**Kick-off: robotic massage chair for the home**

A chain of furniture and wellness shops wants a robotic massage chair with a pivoting hood, to sell under its own label. Its customers put the chair in ordinary living rooms, often close to a wall, and its own technicians repair it there. We plan for 3,000 chairs a year.

**The sitter**
- Weighs up to 150 kg and has at least 440 mm between the arms.
- The back reclines by at least 25° from upright. The legs rise by at least 75°, and the leg rest adapts to leg length by at least 150 mm.
- The massage kneads and taps along at least 650 mm of the back, lying down too, and presses with 5 kg on each side of the spine.
- Shoulders, arms, hips, calves and feet are squeezed, and the soles are massaged.
- Back and calves are warmed by elements that never pass 50 °C.
- The hood stays put in any position.

**The room**
- The chair is at most 900 mm wide, and 2,400 mm long when fully laid out.
- It needs at most 200 mm of free space behind its upright back, in every position.
- It weighs at most 150 kg, and one person can move it across a floor.

**Supply, duty and safety**
- 230 V household socket, rated at 260 W, to IEC 60335-2-32.
- Three sessions of 20 minutes a day for five years.
- One key within reach stops everything. Nothing may trap a child or a pet as the back comes down.

**Cost:** €1,300 to make, with tooling spread over five years.

**Means:** our plant machines, welds, presses, bends, coats and assembles. Regular suppliers cast, forge, extrude, sinter, thermoform, mould plastics, rubber and foam, make circuit boards, work wood and sew.

---

## What the room and the sitter demand

Three load cases size the structure:

- a 150 kg sitter, 1,470 N, on the seat
- about 250 kg of sitter and moving chair on the recline drive
- air pressure that pushes side walls apart

The 200 mm behind the chair is the hardest limit. A back that tips by 30° carries head, hood and shell rearwards.

| Choice | Taken | Weighed against it | Why that loses |
|---|---|---|---|
| Recline | Seat and arms swing forward; struts steer the back | Back on a fixed hinge | With the hood open it needs about 270 mm behind, against about 145 |
| Drive along the spine | Two pinions on two curved racks | Lead screw | The track bows 900 × (1 − cos 30°) = 121 mm from a straight line |
| Hood | Friction hubs, moved by hand | Motor | Adds a drive and its control for a task the hand does |
| Outer skins | Injection moulded | Thermoformed | Each side shell has six screw bosses, so 36,000 a year would be bonded on |

## A recline that moves away from the wall

Seat and side panels form one body on two pairs of swing arms, 283 and 344 mm between pins. An 87 mm actuator stroke turns the rear pair by 34°. The seat tips 17°, and the back's hinge moves 127 mm forward. Two struts from the base turn the back to nearly 30°.

The moving mass sinks by about 110 mm, so the mean thrust is 250 × 9.81 × 110 / 87 = 3,100 N. I take a 6,000 N actuator, because the thrust isn't even along the stroke. Its peak comes towards the reclined end, where the back sinks fastest, and must be calculated before this choice is final.

The seat cross tubes are 30 × 30 × 3. With the whole sitter at mid-span of one, 1,470 × 440 / 4 / 2,480 = 65 MPa. At the board's rear edge the load levers up to 87 MPa. The leg lift's thrust bends the rear tube sideways as well, by at most 2,200 × 150 × 290 / 440 / 2,480 = 88 MPa. That makes 175 MPa, against 235 for S235.

## A carriage on one arc

Both rails are 50 × 45 × 2 channels rolled to a 900 mm radius. One radius keeps both pinions in mesh all along. Four flanged acetal wheels guide the carriage, and the common pinion shaft keeps it square.

- **Kneading:** eccentrics slanted by 7° wobble two arms. The rollers sit 99 mm from the arm's bearing, so they move 2 × 99 × tan 7° = 24 mm sideways. Five years make 1,825 h × 60 × 40 rpm = 4.4 million turns, so the arms run on ball bearings.
- **Tapping:** a crank of 2.5 mm throw rocks the arms' tails, and the rollers move ±2.5 × 99 / 55 = ±4.5 mm.
- **Depth:** a toothed sector tilts the roller unit by 22° between steel stops. Each pair of rollers sits on a sprung rocker, so both can bear.

## What each drive needs

Masses of single assemblies are estimates, to be weighed.

| Motion | Need | Available |
|---|---|---|
| Leg lift | 46 kg × 9.81 × 400 / 82 mm = 2,200 N | 3,000 N |
| Leg extension | under 300 N, even if the foot section hung | 1,500 N |
| Carriage | 90 N weight + 100 N drag = 190 N | 435 N m / 915 mm = 475 N |
| Depth | 2 × 50 N × 163 mm = 16 N m | 42 N m |
| Kneading | 2 × 50 N × 12 mm = 1.2 N m | 6 N m |
| Tapping | 2 × 50 N × 2.5 mm = 0.25 N m | 0.42 N m |
| Hood | about 16 N m | 950 N × 4 faces × 20.5 mm × 0.3 = 23 N m |

Brushed 24 V motors suit the cost aim. The actuators and the carriage and depth drives lock themselves, so they need no brakes. One motor turns both sole roller shafts through a belt.

## Air that pushes back

At 0.4 bar a shoulder cell presses with 0.04 × 204 × 134 = 1,090 N. That would spread the pods, so a box-tube hoop ties them together behind the rails. Steel fins back the calf cells and steel cheeks the foot cells. Twenty cells hang on three valve banks.

## Materials and processes at 3,000 a year

| Pieces | Material | Process and what it asks |
|---|---|---|
| Frames | S235 | Sawn tube and laser-cut plate, welded and powder coated; no press tools |
| Clevises, 18 a chair | S235 | Stamped: 54,000 a year pay for a die |
| Carriage chassis | S235 | Laser-cut and folded, zinc plated |
| Racks | PA6-GF30 | Moulded, cored under the teeth |
| Pinions | Sintered steel | Pressed to tooth form |
| Foot guides | S355 | Sawn 20 mm bright bar |
| Side shells, pods, hood | ABS | Injection moulded with draft |
| Rear and lower covers | PP | Injection moulded in black |
| Cushions | Foam | Moulded with skin and seams |
| Air cells | PVC | Blow moulded |
| Seat board | Plywood | Laser-cut, drilled |

Power tray, heel guard and sole tray leave the laser with raw edges, so they are deburred before they are folded.

Motors, actuators, pump, valves, 24 V supply, pivot bushes, bearings and fasteners are bought.

## Leads that cross moving joints

Looms follow the rear swing arms and have a free bight at each joint. The carriage carries its own motor board, so only four cores follow it. They lie single in an energy chain of 18 mm bend radius, drawn at 17.75 mm, where the innermost bends at 16.65 mm, 8.3 times its 2.0 mm.

The stop key sits in the coil circuit of the relay that feeds all motors, pump, valves and heaters. A safety edge under the rear cover makes the controller raise the back again.

## Building and opening it

Base and swing arms come first, then power units, seat frame and leg rest. The carriage is built on the bench, and the rails go over its wheels. Back shell, side panels, cushions, pods and hood follow. For service, two screws free the rear lid and four the rear cover. The hub caps prise off over the hood's friction nuts.

## Check against the brief

- **Sitter of 150 kg:** seat tubes met, at 175 MPa with the leg lift at work; the whole chair is to be load-tested.
- **440 mm between the arms:** met, 494 mm between the hip cells at rest.
- **Recline 25°, legs 75°:** met, over 29° and 83°.
- **Leg length 150 mm:** met, 200 mm, but only with the legs raised clear of the floor.
- **650 mm of back:** met. At the sitter's back, 720 mm from the track's centre, the two rows of rollers cover about 850 mm upright and 765 mm reclined, where the carriage turns round early.
- **5 kg a side:** met by the drives.
- **Squeezing and sole massage:** provided; comfort to be tested.
- **50 °C:** not shown. Each pad has a thermostat and a thermal fuse, but the thermostat is rated at 50 °C itself, so tolerance and lag can carry the pad past it. It must be changed for one that opens earlier; then to be tested.
- **Hood stays put:** met by calculation; friction to be tested. Lifting it from its lowest takes up to (23 + 16) / 0.47 = 83 N, which is stiff.
- **Width 900 mm:** met, 810.
- **Length 2,400 mm:** met, about 2,100 with hood open and legs out.
- **200 mm behind:** met, about 145.
- **150 kg:** met at 120 kg, to be confirmed on the scales. Rolling on the rear wheels is to be tried, once the force that tips the chair on to them is known to suit one person.
- **260 W:** to be tested. The controller allows 10 A at 24 V, so short peaks with supply losses may pass it. If they do, the 10 A must come down.
- **IEC 60335-2-32, five-year duty and stop:** to be tested. Suppliers must confirm the motors' brushes for 1,825 h.
- **Trapping:** missed at the sides. As the back comes down, the side panels' undersides sink from 214 to about 80 mm above the floor near the rear, and only the rear cover has a safety edge. The panels need edges too, which the model lacks; all are to be tested.
- **€1,300:** not costed; parts, work and tooling spread over 15,000 chairs have yet to be added up. Hand-moved hood, brushed motors, shared sole drive and laser-cut frames serve it.

Weak spots I don't accept:

- The raised leg rest is no seat. A 150 kg person on its end would load the lift with 1,470 × 650 / 82 = 11.7 kN, and a warning won't keep people off it. Safety on the raised leg rest is therefore missed. Before release, the lift must be changed so that the leg rest sinks gently under such a load and the chair doesn't tip; both are to be tested. To be worked out are what slows the leg rest as it sinks, and the thrust at which the lift gives way: above the 2,200 N that it needs, and below (235 − 87) / 88 × 2,200 = 3,700 N, where the rear seat tube would yield under a sitter. The model still lacks this change to the lift.
- Rear lid, hood cheeks and base covers have sharp inside corners, where ABS cracks first. They need radii before the moulds are cut.

One weak spot I accept:
- Nothing senses the sitter's build.

design.py (build123d, millimetres) builds the pieces and their assembly, and ends with product, the parts list, where each made piece names the folder of its shop programs. Its other words: bodies: what moves as one, the first standing still; joins: how the copies of a body hold; joints: a tree, each at 0 in the pose drawn; flexible: thin and springy; stops: copies that meet at the end of a range; loops: pins that close a linkage; couples: gears, screws, belts and cables; springs: their two ends; cables: drawn only; order: each copy with the way it comes from, and how far; show: about six seconds of the product at work; slings: cloth or cord fast to two bodies; bends: pressed aside as the other moves; seat: steadied by a rider; carries: the load of its use; yearly: how many are made in a year; spec: the ratings, loads, sizes and flows of such a product; drives: what moves each axis; tools: tool points with their payload. Part 1 of 6:

FILE: design.py
"""Massage chair with a pivoting hood. x runs from the toe to the back, the sitter's left is -y."""

from functools import cache
from math import acos, asin, atan2, copysign, cos, degrees, dist, pi, radians, sin, sqrt, tan

from build123d import *

# Angles about y count clockwise as seen from the sitter's left. Points of two numbers are (x, z).

SIDES = (-1, 1)
WALL = 3  # moulded covers
SEAM = (3, 2)  # width and depth of the upholstery's seams
DRAFT = tan(radians(1))
ON_BASE = (Align.CENTER, Align.CENTER, Align.MIN)


def polar(centre, radius, angle):
    return centre[0] + radius * cos(radians(angle)), centre[1] - radius * sin(radians(angle))


def step(start, angle, along, up=0):
    return polar(polar(start, along, angle), up, angle - 90)


def heading(a, b):
    return degrees(atan2(a[1] - b[1], b[0] - a[0]))


# ---- Pivots: every one is a clevis, a bushed eye and a clipped pin
PIN_D, PIN_HOLE, PIN_GROOVE = 10, 10.2, 8
PIN_GRIP, SHORT_GRIP, CROSS_PIN_D, CROSS_PIN_L = 29.2, 12.2, 3, 20
FORK = 34  # from a clevis's or tab's welded face to its pin
CLEVIS_T, CLEVIS_GAP, CLEVIS_W = 3, 23, 36
TAB_T, TAB_W, TAB_NOSE, EYE_W, EYE_SLOT = 5, 30, 13, 29, 6.2
LINK_Y = 230  # plane of base rails, swing arms and seat beams
ARM_TUBE, CROSS_TUBE, BASE_TUBE, BEAM_TUBE, HEAVY_TUBE = (20, 30, 2), (30, 30, 3), (30, 40, 2.5), (20, 40, 3), (40, 40, 3)
TUBE_CORNER, ARM_END, BUSH_SEAT = 4, 15, 12
RIVET_NUT, RIVET_NUT_HEAD, RIVET_NUT_THREAD = (7, 11.9), (7.9, 0.6), 5.5  # M5
CROSS_L, OUTRIGGER_L = 2 * LINK_Y - ARM_TUBE[0], 45
THREAD_PITCH = {3: 0.5, 4: 0.7, 5: 0.8, 6: 1, 8: 1.25}

# ---- Base frame
BASE_X, BASE_Z = (392, 1406), 32
BASE_TOP, BASE_UNDER = BASE_Z + BASE_TUBE[1] / 2, BASE_Z - BASE_TUBE[1] / 2
BASE_INNER = LINK_Y - BASE_TUBE[0] / 2
BASE_CROSS_X, ANCHOR_X, REAR_CROSS_X = 1115, 685, BASE_X[1] - BASE_TUBE[0] / 2
FLOOR_PAD, FLOOR_PAD_X, PAD_SCREW = (80, 30, BASE_UNDER), (430, 1356), 18
TRANSPORT_AT, TRANSPORT_Y, FLOOR_WHEEL = (BASE_X[1] + FORK, 34), 195, (56, 22)
TRAY_T, TRAY_X, TRAY_HALF, TRAY_REAR_HALF, TRAY_FRONT_H, TRAY_REAR_H = 2, (1099, 1448), 212, 170, 146, 69
TRAY_Z, INLET_CUT, INLET_Y, INLET_Z, EARTH_AT = BASE_UNDER - TRAY_T, (27.5, 47.5), 110, 68, (1427, 55)  # the inlet's terminals lie above the rear cross tube
PORT_D, PORT_Y, PORT_Z, LID_SCREW_Z, VENT_Z = 30, 130, 90, 71, 42
SUPPLY, SUPPLY_AT, SUPPLY_HOLES = (215, 115, 30), (1248, 148), [(x, y) for x in (-75, 75) for y in (-25, 25)]
MAIN_BOARD, MAIN_BOARD_AT, BOARD_T, STANDOFF_H = (200, 150), (1245, -2), 1.6, 10
MAIN_BOARD_HOLES = [(x, y) for x in (-94, 0, 94) for y in (-69, 69)]
MAIN_PLUGS = {"24 V": (76, -68), "STOP": (13, -70), "RECLINE": (-92, -40), "LIFT": (-92, -16), "EXTEND": (-92, 8), "SOLE": (-92, 32), "CARRIAGE": (24, -10), "HANDSET": (-8, -44), "DIAL": (-42, -44), "USB": (-47, -54),
              "PINCH": (-28, -54), "PUMP": (-76, 69), "BACK_HEAT": (-58, 69), "CALF_HEAT": (-40, 69), "LAMP": (-22, 69), "VALVES 1": (11, 69), "VALVES 2": (30, 69), "VALVES 3": (49, 69), "SPEAKERS": (72, 69)}  # pin 1, y down as in KiCad
PUMP_AT, PUMP_HOLES = (1225, -150), [(-35, 36), (35, -36)]

# ---- Seat frame and recline linkage
KNEE, KNEE_Y, SEAT_SLOPE = (361, 477), 150, 12
SEAT_CROSS_U = (FORK + CROSS_TUBE[0] / 2, 300)
BEAM_DROP, BEAM_BEND_U, BEAM_RISE, BEAM_RUN, BEAM_R = 5, 380, 19, 504, 120
BEAM_BEND = step(KNEE, SEAT_SLOPE, BEAM_BEND_U, -BEAM_DROP)
BACK_PIVOT = step(BEAM_BEND, -BEAM_RISE, BEAM_RUN)
HANGER_TUBE, STAY_U, STAY_L = (14, 3), 185, 250
STAY_TOP = step(KNEE, SEAT_SLOPE, STAY_U, -BEAM_DROP - BEAM_TUBE[1] / 2)
HANGERS = [step(KNEE, SEAT_SLOPE, STAY_U, -BEAM_DROP), step(BEAM_BEND, -BEAM_RISE, 90), step(BEAM_BEND, -BEAM_RISE, 330), polar(STAY_TOP, STAY_L - ARM_END, SEAT_SLOPE + 90)]
FRONT_FOOT, REAR_FOOT = [(x, BASE_TOP + FORK) for x in (562, 1062)]
STRUT_FOOT = (975, BASE_TOP - CROSS_TUBE[1] / 2)  # upright, the strut stands 31 degrees from dead centre
FRONT_HEAD = step(KNEE, SEAT_SLOPE, 255, -BEAM_DROP - BEAM_TUBE[1] / 2 - FORK)
REAR_HEAD = step(BEAM_BEND, -BEAM_RISE, 200, -BEAM_TUBE[1] / 2 - FORK)
FRONT_CROSS_U, REAR_CROSS_U, LEVER_PIN, GUARD_U, GUARD_T = 110, 70, (145, -39), (30, 118), 1.5
RECLINE_EYE = (ANCHOR_X + HEAVY_TUBE[0] / 2 + FORK, BASE_TOP - TAB_W / 2)
RECLINE_TIP = step(REAR_FOOT, heading(REAR_FOOT, REAR_HEAD), *LEVER_PIN)
RECLINE_STROKE = 87  # tips seat and arms 17 degrees and the back 30
SEAT_BOARD_U, SEAT_BOARD_T, SEAT_HALF, SEAT_SCREW_Y, SEAT_TAIL = (37, 385), 9, 250, 190, (318, 75, 212)  # the tail lies between the beams, and the rollers reach into its notch

ARC, RAIL_R = (507, 1121), 900
RAIL, RAIL_Y, RAIL_ENDS = (50, 45, 2), 205, (-1.5, 75)  # channel, its outer face, its ends
RAIL_MID, RAIL_SPAN = sum(RAIL_ENDS) / 2, RAIL_ENDS[1] - RAIL_ENDS[0]
RAIL_BACK, STRUT_Y, STRUT_ANGLE = RAIL_R + RAIL[0] / 2, RAIL_Y - CLEVIS_GAP / 2 - CLEVIS_T, 58.5
STRUT_HEAD = polar(ARC, RAIL_BACK + FORK, STRUT_ANGLE)
BACK_FORK = heading(ARC, BACK_PIVOT) + 90
END_BAR_ANGLE, END_BAR_D = RAIL_SPAN / 2 - 0.7, 12
MODULE, PINION_TEETH, RACK_TEETH = 2, 15, 181
RACK_R = RAIL_R + MODULE * PINION_TEETH / 2
RACK_W, RACK_PITCH = 16, degrees(pi * MODULE / RACK_R)
RACK_Y, RACK_SCREW_R, RACK_SCREWS = RAIL_Y - RAIL[2] - RACK_W / 2, 919.5, [k * RACK_PITCH for k in range(-85, 86, 34)]
HOOP_TUBE, HOOP_R, HOOP_BEND, HOOP_ANGLES = (16, 1.5), 992, 32, (14, 38)
HOOP_LUG, HOOP_SCREWS = (32, 20, 4), (10, 23)
HOOP_HALF = RAIL_Y - HOOP_LUG[2] - HOOP_TUBE[0] / 2
POD_HOOP_TUBE, POD_HOOP_BEND, POD_HOOP_ANGLE, POD_HOOP_SCREWS = (30, 20, 2), 60, 19.3, (805, 865)  # takes the thrust of the shoulder cells from pod to pod
CHAIN_END, CHAIN_Y, CHAIN_RUNS, CHAIN_AT, CHAIN_PORT = (24, 11, 14), 158.5, (937, 972.5), (41, -45), (45, -15, 14)  # the energy chain's ends, its plane and its two runs
CHAIN_LOOP, CHAIN_INSIDE, CHAIN_FLOOR, CHAIN_TIE = 44.3, 7, 4, (8, 3, 1.5)  # where its loop begins; its ends' channel and their slots for cable ties
CHAIN_CORES = [(2, -1, -1), (2, 1, -1), (1.7, -1, 1), (1.7, 1, 1)]  # VM, ground and the RS-485 pair lie two by two in it: diameter, and side across the loop and along y
CORE_PITCH, VH_PITCH, CORE_BEND = 2.2, 3.96, 8  # their pitch in the chain and in the junction board's JST VH plug, and their fixed bend into the grommet
BEARER, BEARER_R, BEARER_Y, BEARER_ENDS, BEARER_POSTS = (100, 3), 750, 148, (2, 64.5), (5, 21, 36, 52, 62)
BEARER_POST_Y, CLOTH_T, CLOTH_END = BEARER_Y + (BEARER[0] - ARM_TUBE[1]) / 2, 1, 66.8
POD, POD_R = (1141, 913), 209
POD_POSTS, POD_POST_D, POD_STANDOFF, POD_PORT = [(168, 35), (168, -35), (112, 0)], 16, (154, -110), 172
POD_PORT_D, BRACKET_PORT_D = 18, 22
BRACKET_T, BRACKET_R, BRACKET_ENDS, STANDOFF_D = 6, (762, 818), (9, 33), 12
RAIL_STANDOFF, VALVE_R, VALVE_ANGLE, VALVE_PITCH = polar(ARC, RAIL_R, 32), 842, 27, 104

# ---- Massage carriage, in its own frame: x towards the rear cover, z up the track
AXLE_D, AXLE_Z, AXLE_HALF, GUIDE_WHEEL, WHEEL_Y, PINION_W = 12, 75, 200, (45.2, 14), 168.7, 14
WHEEL_FLANGE, WHEEL_PLAY = (54, 3), 1  # the wheels' flanges run on the rails' edges, and guide the carriage sideways
AXLE_CLIP_Y = WHEEL_Y + GUIDE_WHEEL[1] / 2 + 0.3
AXLE_ANGLE, CARRIAGE_R = degrees(asin(AXLE_Z / RAIL_R)), sqrt(RAIL_R ** 2 - AXLE_Z ** 2)
TRAVEL_AT, TRAVEL_ENDS = RAIL_MID - 70.5 * RACK_PITCH + AXLE_ANGLE, (7, 67)  # parked at the neck; 950 mm of track
CHASSIS_T, CHASSIS_HALF, CHASSIS_X = 2.5, 148, 70
CHASSIS_SIDE = [(60, -58), (20, -95), (-20, -95), (-35, 45), (-35, 110), (28, 110), (60, 58)]
GEARBOX_R, GEARBOX_W, WORM_OFFSET, HUB_D, HUB_L, SHAFT_BUSH = 33, 48, 24, 20, 10, 14
GEARBOX_HOLES = [polar((0, 0), 26, a) for a in (60, 180, 300)]
CRADLE_Y, CRADLE_T, CRADLE_PIVOT, CRADLE_SWING = 42, 3, (0, -AXLE_Z), 22
CRADLE_IN, CRADLE_OUT = CRADLE_Y - CRADLE_T / 2, CRADLE_Y + CRADLE_T / 2
KNEAD_AT, TAP_AT, TAP_MOTOR_PCD = (-38, 30), (17, -26), 25
TAP_BELT_SPAN, TAP_BELT_ANGLE, TAP_BELT_Y, BELT_SET = 36.8, 162, -56, 1.6  # the motor slides in slots to tension the belt
TAP_MOTOR_AT = polar(TAP_AT, TAP_BELT_SPAN, TAP_BELT_ANGLE)
SECTOR_TEETH, DEPTH_TEETH, DEPTH_ANGLE, DEPTH_W = 82, 14, -69, 8
DEPTH_AT = polar(CRADLE_PIVOT, MODULE * (SECTOR_TEETH + DEPTH_TEETH) / 2, DEPTH_ANGLE)
HORN, TAIL = (CHASSIS_X - 6, -36, 6), (*step(CRADLE_PIVOT, CRADLE_SWING, CHASSIS_X + 0.5, -3 - CRADLE_PIVOT[1] + CHASSIS_SIDE[0][1]), 3)  # the depth stops: they meet the chassis's back and its lower edge
REED, DEPTH_MAGNET, DEPTH_REED_Y = (28, 12, 6), (57, -38), 55
WOBBLE, ECCENTRIC, WOBBLE_Y, KNEAD_PIN_Y, TAP_THROW, TAP_HALF = 7, 3, 60, 52, 2.5, 64
ARM_BEARING, TAP_BEARING, TAP_FLANGE, CIRCLIP = (25, 37, 7), (12, 21, 5), (23, 1.1), (23.9, 1.2)  # the circlip is DIN 471 25 x 1.2
ECCENTRIC_SEAT, ARM_SEAT, TAP_SEAT = ARM_BEARING[0] + 0.006, ARM_BEARING[1] + 0.01, TAP_BEARING[1] - 0.01  # k5, H6, M7
ARM_SHOULDER_D, ARM_SCREWS, ARM_WASHER = 33.5, [polar((0, 0), 23, a) for a in (0, 120, 240)], (4.3, 12, 1)  # the washers clamp the outer ring against the arm's shoulder
ARM_T, ARM_TAIL, ARM_NOSE, ARM_HOOK, BALL_NECK = 8, TAP_AT[0] - KNEAD_AT[0], -50, (0, -30), 7
ARM_FLOOR = ARM_T / 2 - ARM_BEARING[2]
ROCKER_T, ROCKER_ROLLER, ROCKER_SWING, ROCKER_STOP, ROCKER_HOOK = 3, (-32, 55), 20, 19, (-10, -30)  # the upper roller gives way as the cradle tips it forward
ROCKER_Y, ROLLER_D, ROLLER_W, SPRING_D, SPRING_WIRE = -(ARM_T + ROCKER_T) / 2 - 1.1, 54, 24, 9, 1
SPRING_L = ARM_HOOK[0] - ARM_NOSE - ROCKER_HOOK[0] - 4  # between its posts
JUNCTION_BOARD, JUNCTION_Y, JUNCTION_HOLES = (90, 56), 105, [(x, y) for x in (-40, 40) for y in (-23, 23)]
JUNCTION_PLUGS = {"MAIN BOARD": (-8, -21.5), "TRAVEL": (38, -15), "DEPTH": (38, 3), "KNEAD": (-38, -3), "TAP": (-38, 15), "REED SWITCHES": (14, 23)}

# ---- Leg rest
POST_LEAN, POST_FOOT, POST_R, CALF_CROSS_U = 70, 100, 90, 75
CALF_CROSS = step(KNEE, POST_LEAN, CALF_CROSS_U)
LIFT_Y, LIFT_STROKE, EXTEND_STROKE = -70, 110, 200  # the lift's stroke raises the legs 83 degrees
LIFT_EYE = step(KNEE, SEAT_SLOPE, SEAT_CROSS_U[1], -CROSS_TUBE[1] / 2 - FORK)
LIFT_TIP = step(CALF_CROSS, POST_LEAN, 0, CROSS_TUBE[1] / 2 + FORK)
EXTEND_EYE = step(CALF_CROSS, POST_LEAN, CROSS_TUBE[1] / 2 + FORK)
GUIDE_D, GUIDE_L, GUIDE_BUSH, SLEEVE_TUBE, SLEEVE_L = 20, 395, (20.6, 20, 2), (28, 2), 120  # the bushes' play takes up what two weldments differ by
HEEL_TUBE = (BASE_TUBE[1], BASE_TUBE[0], BASE_TUBE[2])  # laid flat
HEEL = (EXTEND_EYE[0] + FORK + HEEL_TUBE[0] / 2, 48)
POST_X, EXTEND_TIP = HEEL[0] - (ARM_TUBE[1] + SLEEVE_TUBE[0]) / 2, (EXTEND_EYE[0], HEEL[1])
HEEL_HALF, HEEL_BACK = 185, HEEL[0] + HEEL_TUBE[0] / 2
HEEL_AXLE = (HEEL_BACK - HEEL_TUBE[2] - PIN_D / 2, HEEL[1] - HEEL_TUBE[1] / 2 + HEEL_TUBE[2] + PIN_D / 2)
HEEL_GUARD_T, HEEL_GUARD_Z, HEEL_GUARD_HALF = 1.2, (72, 330), 211.5  # it slides over the leg guard, and still laps it by 30 when run out
BUFFER, BUFFER_AT, BUFFER_Y = (30, 30), (HEEL_BACK + HEEL_GUARD_T, 38), 100  # the lowered leg rest leans on these when the sitter stands up
LEG_GUARD_X, LEG_GUARD_Z, LEG_GUARD_HALF, LEG_VALVE = (386, HEEL[0] + SLEEVE_TUBE[0] / 2), (POST_FOOT, 335), 206, (95, 262)
CALF_PLATE_U, CALF_PLATE_T, BOLSTER_HALF, BOLSTER_Y, BOLSTER_BACK = (30, 112), 5, 26, (-221, 0, 221), 380
FIN_T, FIN_NOSE, FIN_Z, FIN_HOLES = 5, 165, (305, 440), [(205, 340, 36), (205, 402, 36), (270, 378, 50)]  # the fins reach behind the whole of the calf's air cells
CALF_MAGNET_DEPTH, CALF_MAGNETS = 12, [(u, y) for u in (50, 95) for y in (-62, 62)]
BOLSTER = [(131, 294), (196, 274), (300, 272), (400, 274), (440, 330), (400, 412), (338, 450), (300, 478), (272, 507), (232, 511), (188, 497), (149, 450), (122, 383), (116, 330)]
CALF_PAD = [(300, 290), (350, 280), (420, 290), (425, 350), (380, 420), (330, 452), (300, 474), (279, 462), (280, 420), (292, 360), (290, 320)]
FOOT_BOX = [(52, 29), (130, 26), (250, 26), (340, 27), (374, 52), (384, 122), (375, 208), (342, 237), (250, 240), (150, 239), (88, 221), (35, 172), (4, 112), (10, 60)]
FOOT_HALF, FOOT_WELL_Y, FOOT_WELL_X, FOOT_WELL_W, FOOT_RIM, DIVIDER_HALF = 247, 117, (92, 348), 132, (8, 3), 47
SOLE_X, SOLE_Z, SOLE_SPAN, SOLE_TRAY_X, SOLE_HALF, SOLE_T, DECK_Z, DECK_T = 214, 72, 75, (50, 342), 196, 2, 92, 3
SOLE_CLIP_Y = SOLE_HALF + SOLE_T + 1.3
SOLE_FLOOR, SOLE_SHAFTS, SOLE_BELT_Y = HEEL[1] - HEEL_TUBE[1] / 2, [(SOLE_X + side * SOLE_SPAN / 2, SOLE_Z) for side in SIDES], 54
FOOT_BEARER_Y, HEEL_BALL_X, HEEL_BALL_R, DECK_TOP = 170, 300, 18, DECK_Z + DECK_T
FOOT_ROOM_X, FOOT_ROOM_Y = (SOLE_TRAY_X[0] - 4, SOLE_TRAY_X[1] + 4), (DIVIDER_HALF, SOLE_HALF + 10)  # takes a foot of 300, whose toes go under the box's nose
FOOT_CHEEK, DECK_HALF = (170, 95, 2.5), FOOT_ROOM_Y[1] + 3  # steel behind the foot's air cells
LINER_X, LINER_Y, LINER_W, LINER_T, LINER_BAR = (108, SOLE_TRAY_X[1]), sum(FOOT_ROOM_Y) / 2, FOOT_ROOM_Y[1] - FOOT_ROOM_Y[0] - 1, 1, (14, 3)
LINER_BAR_X, LINER_SCREW_Y = (LINER_X[0] + LINER_BAR[0] / 2, LINER_X[1] - LINER_BAR[0] / 2), FOOT_BEARER_Y - LINER_Y
DECK_SCREWS, BAR_SCREWS = [[(x, side * (LINER_Y + end * LINER_SCREW_Y)) for x in LINER_BAR_X for side in SIDES] for end in (1, -1)]
DRUM_D, DRUM_VALLEY, DRUM_L, DRUM_PIN = 64, 48, 76, 12

# ---- Bought actuators: end of the tube, diameters of tube, rod and motor, length of the rod's fork
RECLINE_UNIT, LIFT_UNIT, EXTENSION_UNIT = (230, 38, 25, 46, 48), (194, 34, 22, 42, 22), (288, 28, 20, 36, 20)

# ---- Side panels
PANEL_IN, PANEL_OUT, PANEL_CROWN, PANEL_RADII = 265, 405, (720, 520), (8300, 1700)
CARRIER_T, SHELL_WALL, SHELL_SINK = 3.5, 3.5, 2.7
CARRIER_RIB = (2.6, 35)
LEAF_SEAT, SHELL_SEAT = 19, 21  # depths of the screw seats under the face
PANEL_SEAT = PANEL_IN + CARRIER_T
ARM_FRONT = [(1337, 634), (1317, 666), (1264, 686), (1206, 683), (1137, 677), (1059, 688), (1003, 718), (962, 752), (923, 790), (884, 805), (767, 789), (620, 763), (493, 724), (420, 682), (368, 643),
             (320, 590), (282, 528), (251, 460), (214, 342), (189, 223), (178, 132), (188, 76), (219, 50), (286, 49)]
PANEL_UNDER = [(400, 69), (564, 83), (761, 111), (859, 143), (1000, 214), (1100, 300), (1222, 455), (1295, 556)]
SHELL_FRONT = [(998, 702), (901, 682), (765, 639), (637, 582), (552, 528), (473, 446), (393, 304), (341, 191), (292, 59)]
SHELL_UNDER = [(292, 59), (400, 66), (564, 80), (761, 108), (859, 140), (1002, 211), (1102, 297), (1224, 452), (1279, 531), (1330, 618)]
SHELL_TOP = [(1330, 618), (1326, 640), (1304, 662), (1253, 678), (1201, 672), (1133, 664), (1055, 676), (998, 702)]
LEAF = [[(997, 699), (901, 679), (765, 636), (640, 580)], [(640, 580), (716, 533), (812, 501), (919, 490), (1055, 507), (1152, 545), (1249, 611), (1301, 660)],
        [(1301, 660), (1253, 675), (1201, 669), (1133, 661), (1055, 673), (997, 699)]]
LEAF_SCREWS = [(780, 580), (990, 600), (1180, 620)]
SHELL_SCREWS = [(400, 140), (720, 180), (990, 300), (1235, 535), (560, 400), (900, 545)]
ARM_PORT, ARM_SLOPE, ARM_POCKET, POCKET_DEPTH = (640, 680), -13, (396, 100, 44), 86  # the forearm lies in this slot, between air cells on its floor and its roof
CONTROL_Y, CARRIER_PORT, HIP_BAG = 326, (700, 330), (815, 562)
DUCT_X, DUCT_Y, DUCT_D, DUCT_TOP, DUCT_BACK = 665, 322, 18, 753, 370  # the duct leads through the foam, round the pocket, to the arm's air cells and controls
HOSE_PORT_Z = ARM_PORT[1] - (DUCT_X - ARM_PORT[0]) * tan(radians(ARM_SLOPE))
ARM_BAG, ARM_BAG_U, ARM_FLAP, ARM_FLAP_AT, POCKET_DRAFT = (130, 70), 88, (160, 30, 14), (82, 58), 1.5
DIAL_AT, DIAL_SLOPE, DIAL_PLATE = (618, 756), -13, (140, 74, 13)
KNOB_X, USB_X, USB_WINDOW, KEY_D, DIAL_KEYS = -32, -59, (8, 15), 12, [(x, y) for x in (8, 40) for y in (-16, 16)]
DISPLAY_X, DISPLAY_WINDOW, STOP_KEY, HANDSET_KEYS = -44, (88, 46), (86, 0), [(x, y) for x in (18, 40, 62) for y in (-12, 12)]
HANDSET_AT, HANDSET_SLOPE, CRADLE_TRAY, HANDSET = (746, 770), -9.5, (240, 84, 17), (212, 64, 14)
HANDSET_BACK, HANDSET_SCREWS, CORD_PORT_D = 5, [(x, y) for x in (-98, 98) for y in (-20, 20)], 14
CORD_PORT = ((DUCT_X - HANDSET_AT[0]) / cos(radians(HANDSET_SLOPE)), DUCT_Y - CONTROL_Y)

# ---- Back surround, covers and cushions
SURROUND = [(1509, 900), (1527, 985), (1531, 1040), (1509, 1112), (1469, 1171), (1422, 1204), (1350, 1213), (1285, 1197), (1247, 1150),
            *[polar(ARC, 735, a) for a in (5, 15, 27, 40, 52)], polar(ARC, 790, 59), polar(ARC, 880, 61), polar(ARC, 970, 58), *[polar(ARC, 1021, a) for a in (51, 41, 31, 21)]]
SURROUND_Y, SURROUND_ROLL, SURROUND_WALL, SURROUND_END, SURROUND_GAP, WINDOW_HALF = 255, 72, 3.5, 42, 1.5, 206
REAR_COVER = [(0, 1036), (90, 1034), (150, 1027), (200, 1009), (236, 982)]  # half width and radius
REAR_COVER_ENDS, REAR_SCREW_Y = (9, 43), 110
REAR_COVER_MID = sum(REAR_COVER_ENDS) / 2
REAR_HOLLOW, REAR_CREASE = (23.5, 56, 10), (36, 6)  # angle, radius and depth of the hollow across it; where it folds in, and by how much
LOWER_COVER, LOWER_COVER_TOP, LOWER_COVER_MID = (978, 167, 194), 42.2, 60  # radius and half width inside, half width over the flanges
LOWER_COVER_END, LOWER_SCREW_Y, LOWER_SCREW_ANGLES = 247, 182, (46, 72)
SAFETY_EDGE = (190, 42.45, 43.2, 4, 1.5)  # half length, its two angles, thickness outside and inside the cover
FLAP_R, PILLOW_R, PILLOW_MID = 717, 705, 12
PAD_R, PAD_MID = 742, 32  # radius of the back pad's widest line, and its middle along the arc
BACK_PAD = [(-3, -228, 228, 22), (12, -236, 236, 22), (30, -244, 244, 22), (45, -244, 244, 22), (56, -226, 226, 22), (67, -208, 208, 22)]  # angle, from y, to y, thickness
PAD_LOBE = [(24, 176, 236, 27), (33, 140, 238, 34), (45, 84, 238, 38), (56, 100, 220, 36), (64.5, 122, 204, 30)]
HEAD_FLAP = [(-2.5, -214, 214, 7), (8, -214, 214, 7), (18, -204, 204, 7), (25, -172, 172, 7), (29, -118, 118, 7), (31, -62, 62, 7)]
PILLOW = [(0, -128, 128, 24), (6, -162, 162, 40), (14, -170, 170, 50), (21.5, -142, 142, 40)]
SEAT_PAD = [(30, 23), (120, 22), (250, 22), (385, 26), (412, 46), (385, 66), (250, 68), (120, 70), (30, 66), (7, 45)]  # along and above the seat's slope
SEAT_SEAMS, PILLOW_SEAM, FLAP_SEAM = (34, 150), (128, 9), 12  # from the seat's front and middle; from the pillow's middle, and their slant; from the flap's edge
KNEE_FLAP, FLAP_FOOT, FLAP_SLOPE = (94, 470, 1.5), (310, 462.5), -40
HIP_FLAP, HIP_FLAP_AT, HIP_FLAP_PATH = (390, 1.5), ((700, 483.5), 14), [20, (-24, 60), 38, (88, 11), 24]  # lies in the crease between seat and back pad
CALF_BAG, FOOT_BAG = (205, sum(FIN_Z) / 2), (205, 150)
BAG, SHOULDER_BAG, BAG_H, BAG_T, HOSE_D = (160, 70), (220, 150), 9, 1, 5
HEATER_R, HEATER_HALF, HEATER_Y, HEATER_ANGLES = 730, 42, 148, (38, 56)  # the heating pads lie beside the rollers' path, in front of the bearers
CALF_HEATER, CALF_SLIT, HEATER_PORT, HEATER_PORT_D, LEAD_GROOVE = (60, 96, 1), (301, -50, 348), (CALF_PLATE_U[1] - 10, 77), 10, 6
CALF_BAG_Y, FOOT_BAG_Y = (BOLSTER_HALF + BAG_H, BOLSTER_Y[2] - BOLSTER_HALF - BAG_H), (DIVIDER_HALF + BAG_H, FOOT_ROOM_Y[1] - BAG_H)
BASE_COVER = [(353, 46), (377, 10), (1408, 10), (1433, 20), (1446, 60), (1449, 86), (1102, 162), (1033, 127), (1005, 190), (900, 160), (740, 120), (353, 84)]
BASE_RIDGE = [(700, -20), (774, 40), (900, 79), (1033, 124), (1110, 190), (1500, 190), (1500, 42), (1078, 45), (950, -20)]
BASE_COVER_Y, RIDGE_H, BASE_CREASE, BASE_LEAN = 257, 6, [(1009, 107), (1406, 56)], 11
BASE_COVER_SCREWS = (470, 880, 1365)  # clear of supply and pump
LID_FRONT, LID_REAR, LID_HALF, LID_SKIRT, LID_CROWN, LID_SCREW_Y = (1102, 164), (1452, 87), 254, 10, 11, 150

# ---- Pods and hood, about the pod axis; the hood is drawn upright and leans forward in place
POD_IN, POD_SEAM, POD_OUT, STRAP_T = 265, 296, 316, 6
STRAP_Y = POD_IN + WALL
RING_SCREWS = [polar((0, 0), 92, a) for a in (0, 120, 240)]
HOUSING_SCREWS = [polar((0, 0), 92, a) for a in (150, 210)]
COWL, COWL_Z, COWL_SCREW_X = (130, 84, 20), 152, 48
HOOD_LEAN, HOOD_SWING, HOOD_HALF, HOOD_EDGE = -7, 85, 45.5, 42
HOOD = [(0, 472), (100, 462), (190, 435), (260, 387), (305, 322), (326, 262), (330, 225)]  # half width and radius
HOOD_INNER_R, CHEEK_R, HUB_R, CAP_R, CHEEK_Y, HUB_Y = 238, 259, 121, 106, 330.5, 359
CROWN_EDGE = [(360, 378), (323, 347), (282, 326), (229, 321), (182, 329), (130, 344), (65, 360), (0, 366)]
RIM_W, RIM_T, RIM_SCREWS = 21, 4, [(88, 450), (214, 407)]
ARCH_BAR, ARCH_Y, ARCH_FOOT, ARCH_LEG, ARCH_SLOPE, ARCH_RADII, ARCH_RUN = (40, 4), 321, 60, 145, 62, (230, 150), 45
ARCH_TOP = ARCH_FOOT + ARCH_LEG + ARCH_RADII[0] * sin(radians(ARCH_SLOPE)) + ARCH_RUN * cos(radians(ARCH_SLOPE)) + ARCH_RADII[1] * (1 - sin(radians(ARCH_SLOPE)))
ARCH_FLAT = ARCH_Y - ARCH_RADII[0] * (1 - cos(radians(ARCH_SLOPE))) - ARCH_RUN * sin(radians(ARCH_SLOPE)) - ARCH_RADII[1] * cos(radians(ARCH_SLOPE))
HUB_PLATE_Y, HUB_PLATE_T, HUB_BOLTS, FRICTION_WASHER = ARCH_Y + ARCH_BAR[1] / 2, 4, [(x, z) for x in (-12, 12) for z in (78, 105)], (20.2, 56, 2)
PRESSURE_T, DISC_SPRING, STUB_THREAD = 3, (20.4, 40, 1, 1.5), (16, 1.5)
BAND_SCREW, BAND_SCREW_SLOPE, STOP_WEB = (12, 328.2, 249), 8, (40, 6)
CROWN_SCREW_Y, STOP_R, STOP_D, STUB_D, CAP_SPIGOT, CAP_BARB, CAP_COLLAR = 64, 42, 10, 20, 35, 12, 8
STUB_PORT_Z, STUB_PORT_D = 14, 8
CHEEK_SCREWS = [polar((0, 0), 58, a) for a in (90, 210, 330)]


# ======================================================================== Shapes that many pieces share

def inward(points, inset, closed=False):
    """Points moved to their left, which is the inside of a counter-clockwise outline."""
    moved = []
    for i, p in enumerate(points):
        a = Vector(points[i - 1]) if i or closed else None
        b = Vector(points[(i + 1) % len(points)]) if i + 1 < len(points) or closed else None
        ways = [d / d.length ** 2 for d in (a and Vector(p) - a, b and b - Vector(p)) if d]
        way = sum(ways, Vector()).normalized()
        moved.append((p[0] - way.Y * inset, p[1] + way.X * inset))
    return moved


def spline(points, like, y, closed=False):
    """A curve in the side view at y, with the spacing of the points in like, so that lofts run straight."""
    if len(points) == 2:
        return Edge.make_line(*[(x, y, z) for x, z in points])
    marks = [0]
    for a, b in zip(like, like[1:] + like[:closed]):
        marks.append(marks[-1] + dist(a, b))
    return Edge.make_spline([(x, y, z) for x, z in points], periodic=closed, parameters=marks)


def loop(points, inset, y):
    return Wire([spline(inward(points, inset, True), points, y, True)])


def cornered(sides, inset, y):
    """An outline of curves that meet in corners."""
    moved = [inward(side, inset) for side in sides]
    for k, side in enumerate(sides):
        a, b = Vector(inward(sides[k - 1], 1)[-1]) - Vector(side[0]), Vector(inward(side, 1)[0]) - Vector(side[0])
        corner = Vector(side[0]) + (a + b) * (inset / (1 + a.dot(b)))
        moved[k - 1][-1] = moved[k][0] = (corner.X, corner.Y)
    return Wire([spline(points, side, y) for points, side in zip(moved, sides)])


def straight(corners):
    return [[a, b] for a, b in zip(corners, corners[1:] + corners[:1])]


def prism(wire, length):
    return Solid.extrude(Face(wire), (0, length, 0))


def tapered(outline, points, start, end):
    """A drafted prism along y; start and end are (inset, y)."""
    return Solid.make_loft([outline(points, *start), outline(points, *end)], ruled=True)


def plump(points, half, roll, depth):
    """A cushion of this side outline, with edges that roll in by roll over the last depth of its half width."""
    rings = [(roll * (1 - cos(t)), half - depth + depth * sin(t)) for t in (radians(a) for a in (0, 20, 38, 54, 68, 80))]
    rings[-1] = (rings[-1][0], half)
    if half == depth:
        return Solid.make_loft([loop(points, *ring) for ring in [(d, -y) for d, y in rings[:0:-1]] + rings])
    with BuildPart() as cushion:
        add([Solid.make_loft([loop(points, d, side * y) for d, y in rings]) for side in SIDES] + [prism(loop(points, 0, depth - half), 2 * (half - depth))])
    return cushion.part


def seam_ring(points, inset, y, length):
    """A band of a seam's width that follows a side outline."""
    return prism(loop(points, inset - SEAM[0], y), length) - prism(loop(points, inset, y), length)


def side_seams(points, inset, half):
    """Round the edges of a cushion's two flat sides."""
    return [seam_ring(points, inset, side * (half - SEAM[1]), side * 2 * SEAM[1]) for side in SIDES]


def between(xs, ys, x):
    """The value at x on a smooth curve through the given ones."""
    i = min(sum(u <= x for u in xs), len(xs) - 1)
    slope = lambda k: (ys[min(k + 1, len(xs) - 1)] - ys[max(k - 1, 0)]) / (xs[min(k + 1, len(xs) - 1)] - xs[max(k - 1, 0)])
    h = xs[i] - xs[i - 1]
    t = (x - xs[i - 1]) / h
    return (1 + 2 * t) * (1 - t) ** 2 * ys[i - 1] + t * (1 - t) ** 2 * h * slope(i - 1) + t * t * (3 - 2 * t) * ys[i] + t * t * (t - 1) * h * slope(i)


def arc_cushion(rows, radius, behind, middle):
    """A cushion along the track's arc, about its centre. Rows are (angle, from y, to y, thickness in front of radius)."""
    runs = [radians(row[0]) * radius for row in rows]
    nose, length, fine, marks = min(rows[0][3], 30), runs[-1] - runs[0], [], [0]
    for along in (length * (1 - cos(k * pi / 120)) / 2 for k in range(121)):
        full = sqrt(1 - 0.85 * max(1 - min(along, length - along) / nose, 0) ** 2)
        y0, y1, front = (between(runs, [row[k] for row in rows], runs[0] + along) for k in (1, 2, 3))
        fine.append((runs[0] + along, (y0 + y1) / 2, (y1 - y0) / 2 - (1 - full) * nose, front * full, behind * full))
    for a, b in zip(fine, fine[1:]):
        marks.append(marks[-1] + dist(a, b))
    sections = []
    for mark in (marks[-1] * k / 27 for k in range(28)):
        i = min(sum(m <= mark for m in marks), 120)
        run, y, half, front, back = (u + (v - u) * (mark - marks[i - 1]) / (marks[i] - marks[i - 1]) for u, v in zip(fine[i - 1], fine[i]))
        turns = [(cos(k * pi / 8), sin(k * pi / 8)) for k in range(16)]
        points = [xyz(polar((0, 0), radius + copysign(abs(s) ** 0.7, s) * (back if s > 0 else front), degrees(run / radius) - middle), y + half * copysign(abs(c) ** 0.8, c)) for c, s in turns]
        sections.append(Wire([Edge.make_spline(points, periodic=True, parameters=list(range(17)))]))
    return Solid.make_loft(sections)


def rod(at, along, d, length):
    return Solid.make_cylinder(d / 2, length, Plane(at, z_dir=along))


def cone(at, along, d, length, draft=DRAFT):
    """A drafted boss or core pin, d across at its tip, which lies at the given point."""
    return Solid.make_cone(d / 2, d / 2 + draft * length, length, Plane(at, z_dir=along)).rotate(Axis(at, along), 40)


def well(at, along, inset, length=160, d=13):
    """The room of a screw well whose floor's underside lies at the given point, grown by the wall under inset."""
    return cone(Vector(at) + Vector(along) * (WALL - inset), along, d + 2 * inset, length, 1.5 * DRAFT)


def boss(at, along, length, screw=4.2):
    """A boss for a tapping screw, cored down to its wall."""
    return cone(at, along, 2 * screw, length + WALL / 2) - cone(Vector(at) + Vector(along) * length, -Vector(along), 0.72 * screw, length + 1, DRAFT / 2)


def drill(holes):
    """Cuts holes (at, along, d, depth) in the piece that is being built."""
    if holes:
        add([rod(Vector(at) - Vector(along), along, d, depth + 1) for at, along, d, depth in holes], mode=Mode.SUBTRACT)


def blind(at, along, d, depth, tapped=True):
    """The room of a blind hole with the drill's point; a tapped one is drilled two pitches deeper."""
    r, floor = (round(d - THREAD_PITCH[d], 1) / 2, depth + 2 * THREAD_PITCH[d]) if tapped else (d / 2, depth)
    shoulder = [(d / 2, depth), (r, depth)] if tapped else []
    return facing(at, along) * revolved([(0, -1), (d / 2, -1), *shoulder, (r, floor), (0, floor + r * tan(radians(31)))])


def wrapped(circles):
    """The face inside a band drawn taut round circles (x, y, r), counter-clockwise; a negative r is a hollow."""
    pairs = list(zip(circles, circles[1:] + circles[:1]))
    normals = [atan2(b[1] - a[1], b[0] - a[0]) - acos((a[2] - b[2]) / dist(a[:2], b[:2])) for a, b in pairs]
    on = lambda c, n: (c[0] + c[2] * cos(n), c[1] + c[2] * sin(n))
    edges = []
    for (a, b), before, after in zip(pairs, normals[-1:] + normals, normals):
        turn = copysign(copysign(1, a[2]) * (after - before) % (2 * pi), a[2])
        edges += [Edge.make_three_point_arc(on(a, before), on(a, before + turn / 2), on(a, after)), Edge.make_line(on(a, after), on(b, after))]
    return Face(Wire(edges))


def pierced(face, holes):
    """A flat with round holes (x, y, d)."""
    with BuildSketch() as flat:
        add(face)
        for x, y, d in holes:
            with Locations((x, y)):
                Circle(d / 2, mode=Mode.SUBTRACT)
    return flat.sketch


def arc_slot(radius, start, sweep, width):
    with BuildSketch() as slot:
        SlotArc(Edge.make_three_point_arc(*[polar((0, 0), radius, -start - k * sweep / 2) for k in range(3)]), width)
    return slot.sketch


def ring(bore, d, length, start=0):
    return revolved([(bore / 2, start), (d / 2, start), (d / 2, start + length), (bore / 2, start + length)])


def revolved(profile):
    """A turned piece about z, from corners (radius, z)."""
    with BuildPart() as piece:
        with BuildSketch(Plane.XZ):
            Polygon(*profile, align=None)
        revolve(axis=Axis.Z)
    return piece.part


def section(size):
    """Stock: (d,) bar, (d, wall) tube, (w, h, wall) box."""
    with BuildSketch() as stock:
        if len(size) == 3:
            w, h, wall = size
            RectangleRounded(w, h, TUBE_CORNER)
            RectangleRounded(w - 2 * wall, h - 2 * wall, TUBE_CORNER - wall, mode=Mode.SUBTRACT)
        else:
            Circle(size[0] / 2)
            if len(size) == 2:
                Circle(size[0] / 2 - size[1], mode=Mode.SUBTRACT)
    return stock.sketch


def sawn(size, start, end, holes=()):
    """A length of stock along x."""
    with BuildPart() as piece:
        extrude(Plane.YZ.offset(start) * section(size), end - start)
        drill(holes)
    return piece.part


def bent(profile, path, holes=()):
    """Stock that starts at the origin along x; the path is feeds, and bends (angle, radius) towards +z."""
    with BuildPart() as piece:
        place = Location()
        for move in path:
            face = (place * Plane.YZ.location * profile).face()
            if isinstance(move, tuple):
                angle, radius = move
                add(Solid.revolve(face, angle, Axis((place * Pos(0, 0, radius)).position, -Y)))
                place *= Pos(0, 0, radius) * Rot(0, -angle, 0) * Pos(0, 0, -radius)
            else:
                add(Solid.extrude(face, Plane(place).x_dir * move))
                place *= Pos(move, 0, 0)
        drill(holes)
    return piece.part


def allowance(t):
    return pi / 2 * 1.38 * t  # a right angle with an inside radius of one thickness


def unrolled(inside, height, t):
    """Where a point lies in the flat: on a flange whose inner face is at inside, height above the underside."""
    return inside - t + allowance(t) + height - 2 * t


def plate(flat, t, flanges=(), holes=()):
    """Sheet on z = 0. Each flange (direction, distance to its inner face) is folded up by a right angle."""
    with BuildPart() as piece:
        extrude(flat, t, dir=(0, 0, 1))
        for way, inside in flanges:
            out = Vector(way)
            root, hinge = Plane(out * (inside - t), z_dir=out), Axis(out * (inside - t) + Vector(0, 0, 2 * t), out.cross(Vector(0, 0, 1)))
            flange = Compound(piece.part.split(root.offset(allowance(t)), Keep.TOP).solids())
            split(bisect_by=root, keep=Keep.BOTTOM)
            add([Solid.revolve(face, 90, hinge) for face in piece.faces().filter_by(root) if root.contains(face.center(), 0.001)])
            add(flange.translate(-out * allowance(t)).rotate(hinge, 90))
        drill(holes)
    return piece.part


def draped(width, t, path):
    """Cloth that starts on z = 0 along x; the path is runs, and turns (angle, inside radius), towards +z if the angle is positive."""
    with BuildPart() as piece:
        place = Location()
        for move in path:
            face = (place * Pos(0, 0, t / 2) * Plane.YZ.location * Face.make_rect(width, t)).face()
            if isinstance(move, tuple):
                angle, radius = move
                centre = Pos(0, 0, radius + t if angle > 0 else -radius)
                add(Solid.revolve(face, abs(angle), Axis((place * centre).position, Y * -copysign(1, angle))))
                place *= centre * Rot(0, -angle, 0) * centre.inverse()
            else:
                add(Solid.extrude(face, Plane(place).x_dir * move))
                place *= Pos(move, 0, 0)
    return piece.part


def tooth(count, angle, centre=(0, 0), addendum=1.0):
    """Edges of one involute tooth, counter-clockwise from root to root, with 0.15 of backlash."""
    pitch = MODULE * count / 2
    base, root, tip = pitch * cos(radians(20)), pitch - 1.25 * MODULE, pitch + addendum * MODULE
    involute = lambda r: tan(acos(min(base / r, 1))) - acos(min(base / r, 1))
    point = lambda r, side: polar(centre, r, -angle - side * degrees((pi * MODULE / 4 - 0.075) / pitch + involute(pitch) - involute(r)))
    start = max(base, root)
    edges = [Edge.make_three_point_arc(*[point(r, side) for r in (start, (start + tip) / 2, tip)]) for side in SIDES]
    edges += [Edge.make_line(point(root, side), point(base, side)) for side in SIDES if base > root]
    return edges + [Edge.make_line(point(tip, -1), point(tip, 1))], point(root, -1), point(root, 1)


def gear(count):
    teeth = [tooth(count, k * 360 / count) for k in range(count)]
    return Face(Wire([e for t in teeth for e in t[0]] + [Edge.make_line(teeth[k - 1][2], t[1]) for k, t in enumerate(teeth)]))


def spoked(d, bore, width, rim, edge):
    """A moulded wheel about z: hub and rim on a web in the middle, drafted to both sides."""
    r, b, w, lean = d / 2, bore / 2, width / 2, width / 2 * DRAFT
    half = [(b, 0), (b + 0.6 * lean, w), (b + 2.8, w), (b + 2.8 + lean, 1.5), (r - rim - lean, 1.5), (r - rim, w), (r - edge - lean, w), (r - lean, w - edge), (r, 0)]
    return revolved(half + [(x, -z) for x, z in half[-2:0:-1]])


def dish(size, corner, edge, inset=0):
    """A drafted, round-edged cap on z = 0, filled; with an inset it is the room inside."""
    length, width, height = size
    with BuildPart() as cap:
        with BuildSketch():
            RectangleRounded(length - 2 * inset, width - 2 * inset, corner - inset)
        extrude(amount=height - inset, taper=3)
        fillet(cap.edges().group_by(Axis.Z)[-1], edge - inset)
    return cap.part


def mirrored(part):
    with BuildPart() as piece:
        add(part.mirror(Plane.XZ))
    return piece.part


def tilt(at, angle, y=0):
    return Pos(at[0], y, at[1]) * Rot(0, angle, 0)


def facing(at, out, x_dir=None):
    return Plane(at, x_dir=x_dir, z_dir=out).location


def across(at, y, side, angle=0):
    """A frame on one side of the chair, with z pointing outward."""
    return tilt(at, angle, side * y) * Rot(-90 * side, 0, 0)


def flat_at(y, t, at=(0, 0), angle=0):
    """Stands a plate, drawn as a side view, with its middle at y."""
    return tilt(at, angle, y + t / 2) * Rot(90, 0, 0)


def xyz(at, y=0):
    return at[0], y, at[1]


X, Y, Z = Vector(1, 0, 0), Vector(0, 1, 0), Vector(0, 0, 1)


# ======================================================================== Side panels, drawn for the sitter's right

def panel_y(at, depth=0):
    upright = sqrt((PANEL_RADII[1] - depth) ** 2 - (at[1] - PANEL_CROWN[1]) ** 2) + PANEL_RADII[0] - PANEL_RADII[1]
    return PANEL_OUT - PANEL_RADII[0] + sqrt(upright ** 2 - (at[0] - PANEL_CROWN[0]) ** 2)

@cache
def panel_face(depth):
    """All that lies deeper than this under the panel's crowned face."""
    sections = []
    for x in range(100, 1500, 170):
        crown = [(x, panel_y((x, z), depth), z) for z in range(-60, 901, 120)]
        back = Wire.make_polygon([crown[0], (x, 150, crown[0][2]), (x, 150, crown[-1][2]), crown[-1]], close=False)
        sections.append(Wire([Edge.make_spline(crown, parameters=list(range(len(crown)))), *back.edges()]))
    return Solid.make_loft(sections)


def shell_body(inset):
    foot = PANEL_SEAT - bool(inset)
    with BuildPart() as body:
        add(tapered(cornered, [SHELL_FRONT, SHELL_UNDER, SHELL_TOP], (inset - (PANEL_OUT - foot) * DRAFT * 1.1, foot), (inset, PANEL_OUT)))
        add(panel_face(SHELL_SINK + inset), mode=Mode.INTERSECT)
        add([well(xyz(at, panel_y(at) - LEAF_SEAT + SHELL_WALL - WALL), Y, inset, 30) for at in LEAF_SCREWS], mode=Mode.SUBTRACT)
    return body.part


def duct_notch():
    with BuildPart() as notch:
        with BuildSketch(across((DUCT_X, 595), DUCT_Y + DUCT_D / 2, 1)):
            Rectangle(DUCT_D, 40)
        extrude(amount=PANEL_IN - DUCT_Y - DUCT_D / 2, taper=-4)
    return notch.part


@cache
def make_right_side_shell():
    with BuildPart() as shell:
        add(shell_body(0))
        add(shell_body(SHELL_WALL), mode=Mode.SUBTRACT)
        add(duct_notch(), mode=Mode.SUBTRACT)
        add([boss(xyz(at, panel_y(at) - SHELL_SEAT), Y, SHELL_SEAT - SHELL_SINK - SHELL_WALL) for at in SHELL_SCREWS])
        drill([(xyz(at, panel_y(at) - LEAF_SEAT), Y, 4.8, SHELL_WALL + 1) for at in LEAF_SCREWS])
    return shell.part


@cache
def make_right_leaf_insert():
    with BuildPart() as leaf:
        add(prism(cornered(LEAF, 0, PANEL_IN), 200))
        add(panel_face(0), mode=Mode.INTERSECT)
        add(panel_face(SHELL_SINK - 0.2), mode=Mode.SUBTRACT)
        add([boss(xyz(at, panel_y(at) - LEAF_SEAT + SHELL_WALL), Y, LEAF_SEAT - SHELL_WALL - WALL) for at in LEAF_SCREWS])
    return leaf.part


TRIM = tilt(SHELL_FRONT[-1], heading(SHELL_FRONT[-1], SHELL_FRONT[3]))  # along its chord


@cache
def make_right_bright_trim():
    edge = SHELL_FRONT[3:-1] + [(297, 68)]
    outer, inner = inward(edge, 1), inward(edge, 9)[::-1]
    inner[-1], inner[0] = (636, 571), (305, 68)
    with BuildPart() as trim:
        add(TRIM.inverse() * prism(cornered([outer, [outer[-1], inner[0]], inner, [inner[-1], outer[0]]], 0, PANEL_IN), 200))
        add(TRIM.inverse() * panel_face(0), mode=Mode.INTERSECT)
        add(TRIM.inverse() * panel_face(SHELL_SINK - 0.1), mode=Mode.SUBTRACT)
    return trim.part


def pocket_body(grow, foot):
    length, height, corner = ARM_POCKET
    with BuildPart() as body:
        with BuildSketch(across(ARM_PORT, PANEL_IN + POCKET_DEPTH + grow, 1, ARM_SLOPE)):
            RectangleRounded(length + 2 * grow, height + 2 * grow, corner + grow)
        extrude(amount=foot - PANEL_IN - POCKET_DEPTH - grow, taper=-POCKET_DRAFT)
    return body.part


CARRIER_RIBS = [(HANGERS[a], HANGERS[b]) for a, b in ((0, 1), (1, 2), (0, 3))] + [(HANGERS[a], SHELL_SCREWS[b]) for a, b in ((0, 4), (1, 1), (1, 5), (2, 2), (2, 3), (3, 0), (3, 1))]


def carrier_towers(inset):
    """Hollow towers that rise from the carrier to the shell's bosses."""
    return [cone(xyz(at, panel_y(at) - SHELL_SEAT - inset), -Y, 19 - 2 * inset, panel_y(at) - SHELL_SEAT - inset - PANEL_IN - (-1 if inset else 1), 2 * DRAFT) for at in SHELL_SCREWS]


@cache
def make_right_side_carrier():
    with BuildPart() as carrier:
        add(tapered(loop, ARM_FRONT + PANEL_UNDER, (0, PANEL_IN), (0.3, PANEL_SEAT)))
        add([pocket_body(CARRIER_T, PANEL_IN + 1), *carrier_towers(0)])
        for a, b in CARRIER_RIBS:
            with BuildSketch(across(a, PANEL_SEAT, 1, heading(a, b))):
                with Locations((dist(a, b) / 2, 0)):
                    Rectangle(dist(a, b), CARRIER_RIB[0])
            extrude(amount=CARRIER_RIB[1] - 1, taper=0.6)
        add([cone(xyz(at, PANEL_SEAT + CARRIER_RIB[1]), -Y, 12.6, CARRIER_RIB[1] + 1, DRAFT / 2) for at in HANGERS])
        add([cone(xyz(at, PANEL_SEAT + 14), Y, 7.5, CARRIER_RIB[1], 0.6 * DRAFT) for at in HANGERS], mode=Mode.SUBTRACT)
        add([pocket_body(0, PANEL_IN - 1), *carrier_towers(WALL)], mode=Mode.SUBTRACT)
        add([cone(xyz(at, PANEL_IN - 1), Y, 4.8, 20, DRAFT / 2) for at in HANGERS], mode=Mode.SUBTRACT)
        drill([(xyz(at, panel_y(at) - SHELL_SEAT), -Y, 4.8, WALL + 1) for at in SHELL_SCREWS] + [(xyz(CARRIER_PORT, PANEL_IN), Y, 24, CARRIER_T + 1)])
        drill([((DUCT_X, PANEL_IN + POCKET_DEPTH, HOSE_PORT_Z), Y, DUCT_D, CARRIER_T + 1)])
    return carrier.part


def arm_duct():
    """Its upper end, from the slot to the controls."""
    return cone((DUCT_X, DUCT_Y, DUCT_TOP - 8), Z, DUCT_D, 120, DRAFT / 2)


def duct_slot():
    """Open towards the carrier."""
    with BuildPart() as slot:
        with BuildSketch(across((DUCT_X, DUCT_TOP), DUCT_BACK, 1)):
            Rectangle(DUCT_D, 180, align=(Align.CENTER, Align.MIN))
        extrude(amount=PANEL_IN - DUCT_BACK, taper=-0.6)
    return slot.part


def arm_border(recess):
    edge = [SHELL_TOP[1:], SHELL_FRONT + [(281, 30)], [(281, 30), (1400, 30)], [(1400, 30), (1400, 640)], [(1400, 640), SHELL_TOP[1]]]
    with BuildPart() as border:
        add(tapered(loop, ARM_FRONT + PANEL_UNDER, (-1, PANEL_SEAT), (2, PANEL_OUT + 5)))
        add(panel_face(1), mode=Mode.INTERSECT)
        fillet(border.faces().sort_by(Axis.Y)[-1].edges(), 18)
        add([prism(cornered(edge, -2.5, PANEL_IN), 200), pocket_body(CARRIER_T + 0.5, PANEL_IN)], mode=Mode.SUBTRACT)
        add(recess, mode=Mode.SUBTRACT)
        add(arm_duct(), mode=Mode.SUBTRACT)
        add(duct_slot(), mode=Mode.SUBTRACT)
        add(seam_ring(ARM_FRONT + PANEL_UNDER, 20, PANEL_SEAT, 200) - panel_face(1 + SEAM[1]), mode=Mode.SUBTRACT)
    return border.part


def control_recess(side):
    at, slope, size, corner = (DIAL_AT, DIAL_SLOPE, DIAL_PLATE, 30) if side > 0 else (HANDSET_AT, HANDSET_SLOPE, CRADLE_TRAY, 14)
    with BuildPart() as recess:
        with BuildSketch(tilt(at, slope, CONTROL_Y)):
            RectangleRounded(size[0], size[1], corner)
        extrude(amount=120)
    return recess.part


@cache
def make_right_arm_border():
    return arm_border(control_recess(1))


@cache
def make_left_arm_border():
    return mirrored(arm_border(control_recess(-1)))


@cache
def make_arm_flap():
    """The padded lips over the arm's air cells."""
    with BuildPart() as flap:
        add(dish(ARM_FLAP, 14, 9))
    return flap.part


@cache
def make_left_side_shell():
    return mirrored(make_right_side_shell())


@cache
def make_left_leaf_insert():
    return mirrored(make_right_leaf_insert())


@cache
def make_left_bright_trim():
    return mirrored(make_right_bright_trim())


@cache
def make_left_side_carrier():
    return mirrored(make_right_side_carrier())


# ======================================================================== Base covers

def base_cover_body(depth):
    """All that lies deeper than this under the cover's stepped face."""
    with BuildPart() as body:
        add(prism(cornered(straight([(300, -60), (1560, -60), (1560, 260), (300, 260)]), 0, 200), BASE_COVER_Y - 200))
        add(tapered(cornered, straight(BASE_RIDGE[::-1]), (-6, BASE_COVER_Y - 1), (3, BASE_COVER_Y + RIDGE_H)))
        lean = tilt(BASE_CREASE[0], heading(*BASE_CREASE), BASE_COVER_Y + RIDGE_H) * Rot(BASE_LEAN, 0, 0)
        split(bisect_by=Plane(lean * Plane.XZ.location), keep=Keep.TOP)
    return body.part.translate(-Y * depth)


@cache
def make_right_base_cover():
    rail = LINK_Y + BASE_TUBE[0] / 2
    with BuildPart() as cover:
        add(prism(cornered(straight(BASE_COVER), 0, 210), 60))
        add(base_cover_body(0), mode=Mode.INTERSECT)
        add(base_cover_body(WALL), mode=Mode.SUBTRACT)
        add([boss((x, rail, BASE_Z), Y, BASE_COVER_Y - WALL - rail + RIDGE_H * (x == BASE_COVER_SCREWS[1]), 3.9) for x in BASE_COVER_SCREWS])
    return cover.part


@cache
def make_left_base_cover():
    return mirrored(make_right_base_cover())


LID = tilt(LID_FRONT, heading(LID_FRONT, LID_REAR))


def lid_crown(inset):
    radius = LID_HALF ** 2 / 2 / LID_CROWN
    return LID * Pos(-60, 0, LID_SKIRT + LID_CROWN - radius) * Rot(0, 90, 0) * Solid.make_cylinder(radius - inset, 500)


def lid_plan(inset, z):
    front, rear, half, corner = LID_FRONT[0] + inset, LID_REAR[0] - inset, LID_HALF - inset, 24 - inset
    tail = lambda side: [(rear - corner, side * half, z), (rear - 0.3 * corner, side * (half - 0.25 * corner), z), (rear + 2, side * (half - 0.9 * corner), z)]
    arcs = [[(front, -half, z), (front + 22, 0, z), (front, half, z)], tail(1), [tail(1)[2], (rear + 22, 0, z), tail(-1)[2]], tail(-1)[::-1]]
    return Wire([Edge.make_three_point_arc(*arc) for arc in arcs] + [Edge.make_line((front, side * half, z), tail(side)[0]) for side in SIDES])


def lid_body(inset):
    with BuildPart() as body:
        add(Solid.make_loft([lid_plan(inset - 1, 60), lid_plan(inset + 1, 200)], ruled=True))
        add(lid_crown(inset), mode=Mode.INTERSECT)
        split(bisect_by=Plane(LID).offset(-bool(inset)), keep=Keep.TOP)
    return body.part


def lid_lugs():
    """Two feet that stand on the rails, and two lugs that are screwed to the tray."""
    with BuildPart() as lugs:
        for side in SIDES:
            with BuildSketch(Plane.XY.offset(BASE_TOP)):
                with Locations((1150, side * LINK_Y)):
                    Rectangle(24, 2)
            extrude(amount=130, taper=-0.6)
            foot = Vector(TRAY_X[1] - 7.2, side * LID_SCREW_Y, LID_SCREW_Z - 6)
            add(cone(foot, Z, 14, 60))
            add(cone(foot + Z * 60, -Z, 6, 61), mode=Mode.SUBTRACT)
        add(lid_crown(WALL / 2), mode=Mode.INTERSECT)
    return lugs.part


LID_HOLES = [(Vector(TRAY_X[1], side * LID_SCREW_Y, LID_SCREW_Z), -X, 3.2, 16) for side in SIDES]


def lid_moulding():
    with BuildPart() as lid:
        add(lid_body(0))
        add(lid_body(WALL), mode=Mode.SUBTRACT)
        add(lid_lugs())
    return lid.part


@cache
def make_rear_lid():
    with BuildPart() as lid:
        add(lid_moulding())
        drill(LID_HOLES)
    return lid.part


# ======================================================================== Back surround and cushions

@cache
def surround_body(inset):
    """Its section is a drafted quarter of a superellipse, which rolls over into the flat side."""
    turns = [radians(a / 2) for a in range(181)]
    fine = [(y := (SURROUND_Y + 20) * sin(t) ** 0.8 - 20, (13 - SURROUND_ROLL) * (1 - cos(t) ** 0.74) - 14 * y / SURROUND_Y) for t in turns]
    marks = [0]
    for a, b in zip(fine, fine[1:]):
        marks.append(marks[-1] + dist(a, b))
    profile = inward([[between(marks, [p[k] for p in fine], marks[-1] * n / 22) for k in (0, 1)] for n in range(23)], -inset)
    return Solid.make_loft([loop(SURROUND, -d, y) for y, d in profile[:-1] + [(SURROUND_Y - inset, profile[-1][1])]])


def sector(radii, angles, y0, y1):
    """A block between two radii and two angles of the track's arc."""
    face = Face(Wire.make_polygon([(radii[0], y0, 0), (radii[1], y0, 0), (radii[1], y1, 0), (radii[0], y1, 0)]))
    return Solid.revolve(face, angles[1] - angles[0], Axis.Y).moved(tilt(ARC, angles[0]))


def surround_openings():
    """For the back pad, the rear cover and the seat; they widen towards the middle, for draft."""
    spans = (((600, 800), (-1.5, 50), WINDOW_HALF), ((975, 1100), (REAR_COVER_ENDS[0] - 0.05, 50), REAR_COVER[-1][0] + 0.5), ((590, 1110), (SURROUND_END, 80), 300))
    corners = lambda radii, angles: [polar(ARC, radii[0], angles[0]), polar(ARC, radii[0], angles[1]), polar(ARC, radii[1] + 100, angles[1]), polar(ARC, radii[1] + 100, angles[0])]
    return [tapered(cornered, straight(corners(radii, angles)), (-0.6 * DRAFT * (half + 30), -30), (0, half)) for radii, angles, half in spans]


SURROUND_SCREWS = [RAIL_STANDOFF, (POD[0] + POD_STANDOFF[0], POD[1] + POD_STANDOFF[1])]


@cache
def make_right_back_surround():
    with BuildPart() as surround:
        add(surround_body(0))
        add(surround_body(SURROUND_WALL), mode=Mode.SUBTRACT)
        add(surround_openings(), mode=Mode.SUBTRACT)
        split(bisect_by=Plane.XZ.offset(-SURROUND_GAP / 2), keep=Keep.BOTTOM)
        drill([(xyz(at, SURROUND_Y), -Y, 5.5, 6) for at in SURROUND_SCREWS] + [((POD[0] + x, SURROUND_Y, POD[1] + z), -Y, POD_POST_D + 1, 55) for x, z in POD_POSTS])
        drill([((POD[0] + POD_PORT, SURROUND_Y, POD[1]), -Y, POD_PORT_D, 8)])
    return surround.part


@cache
def make_left_back_surround():
    return mirrored(make_right_back_surround())
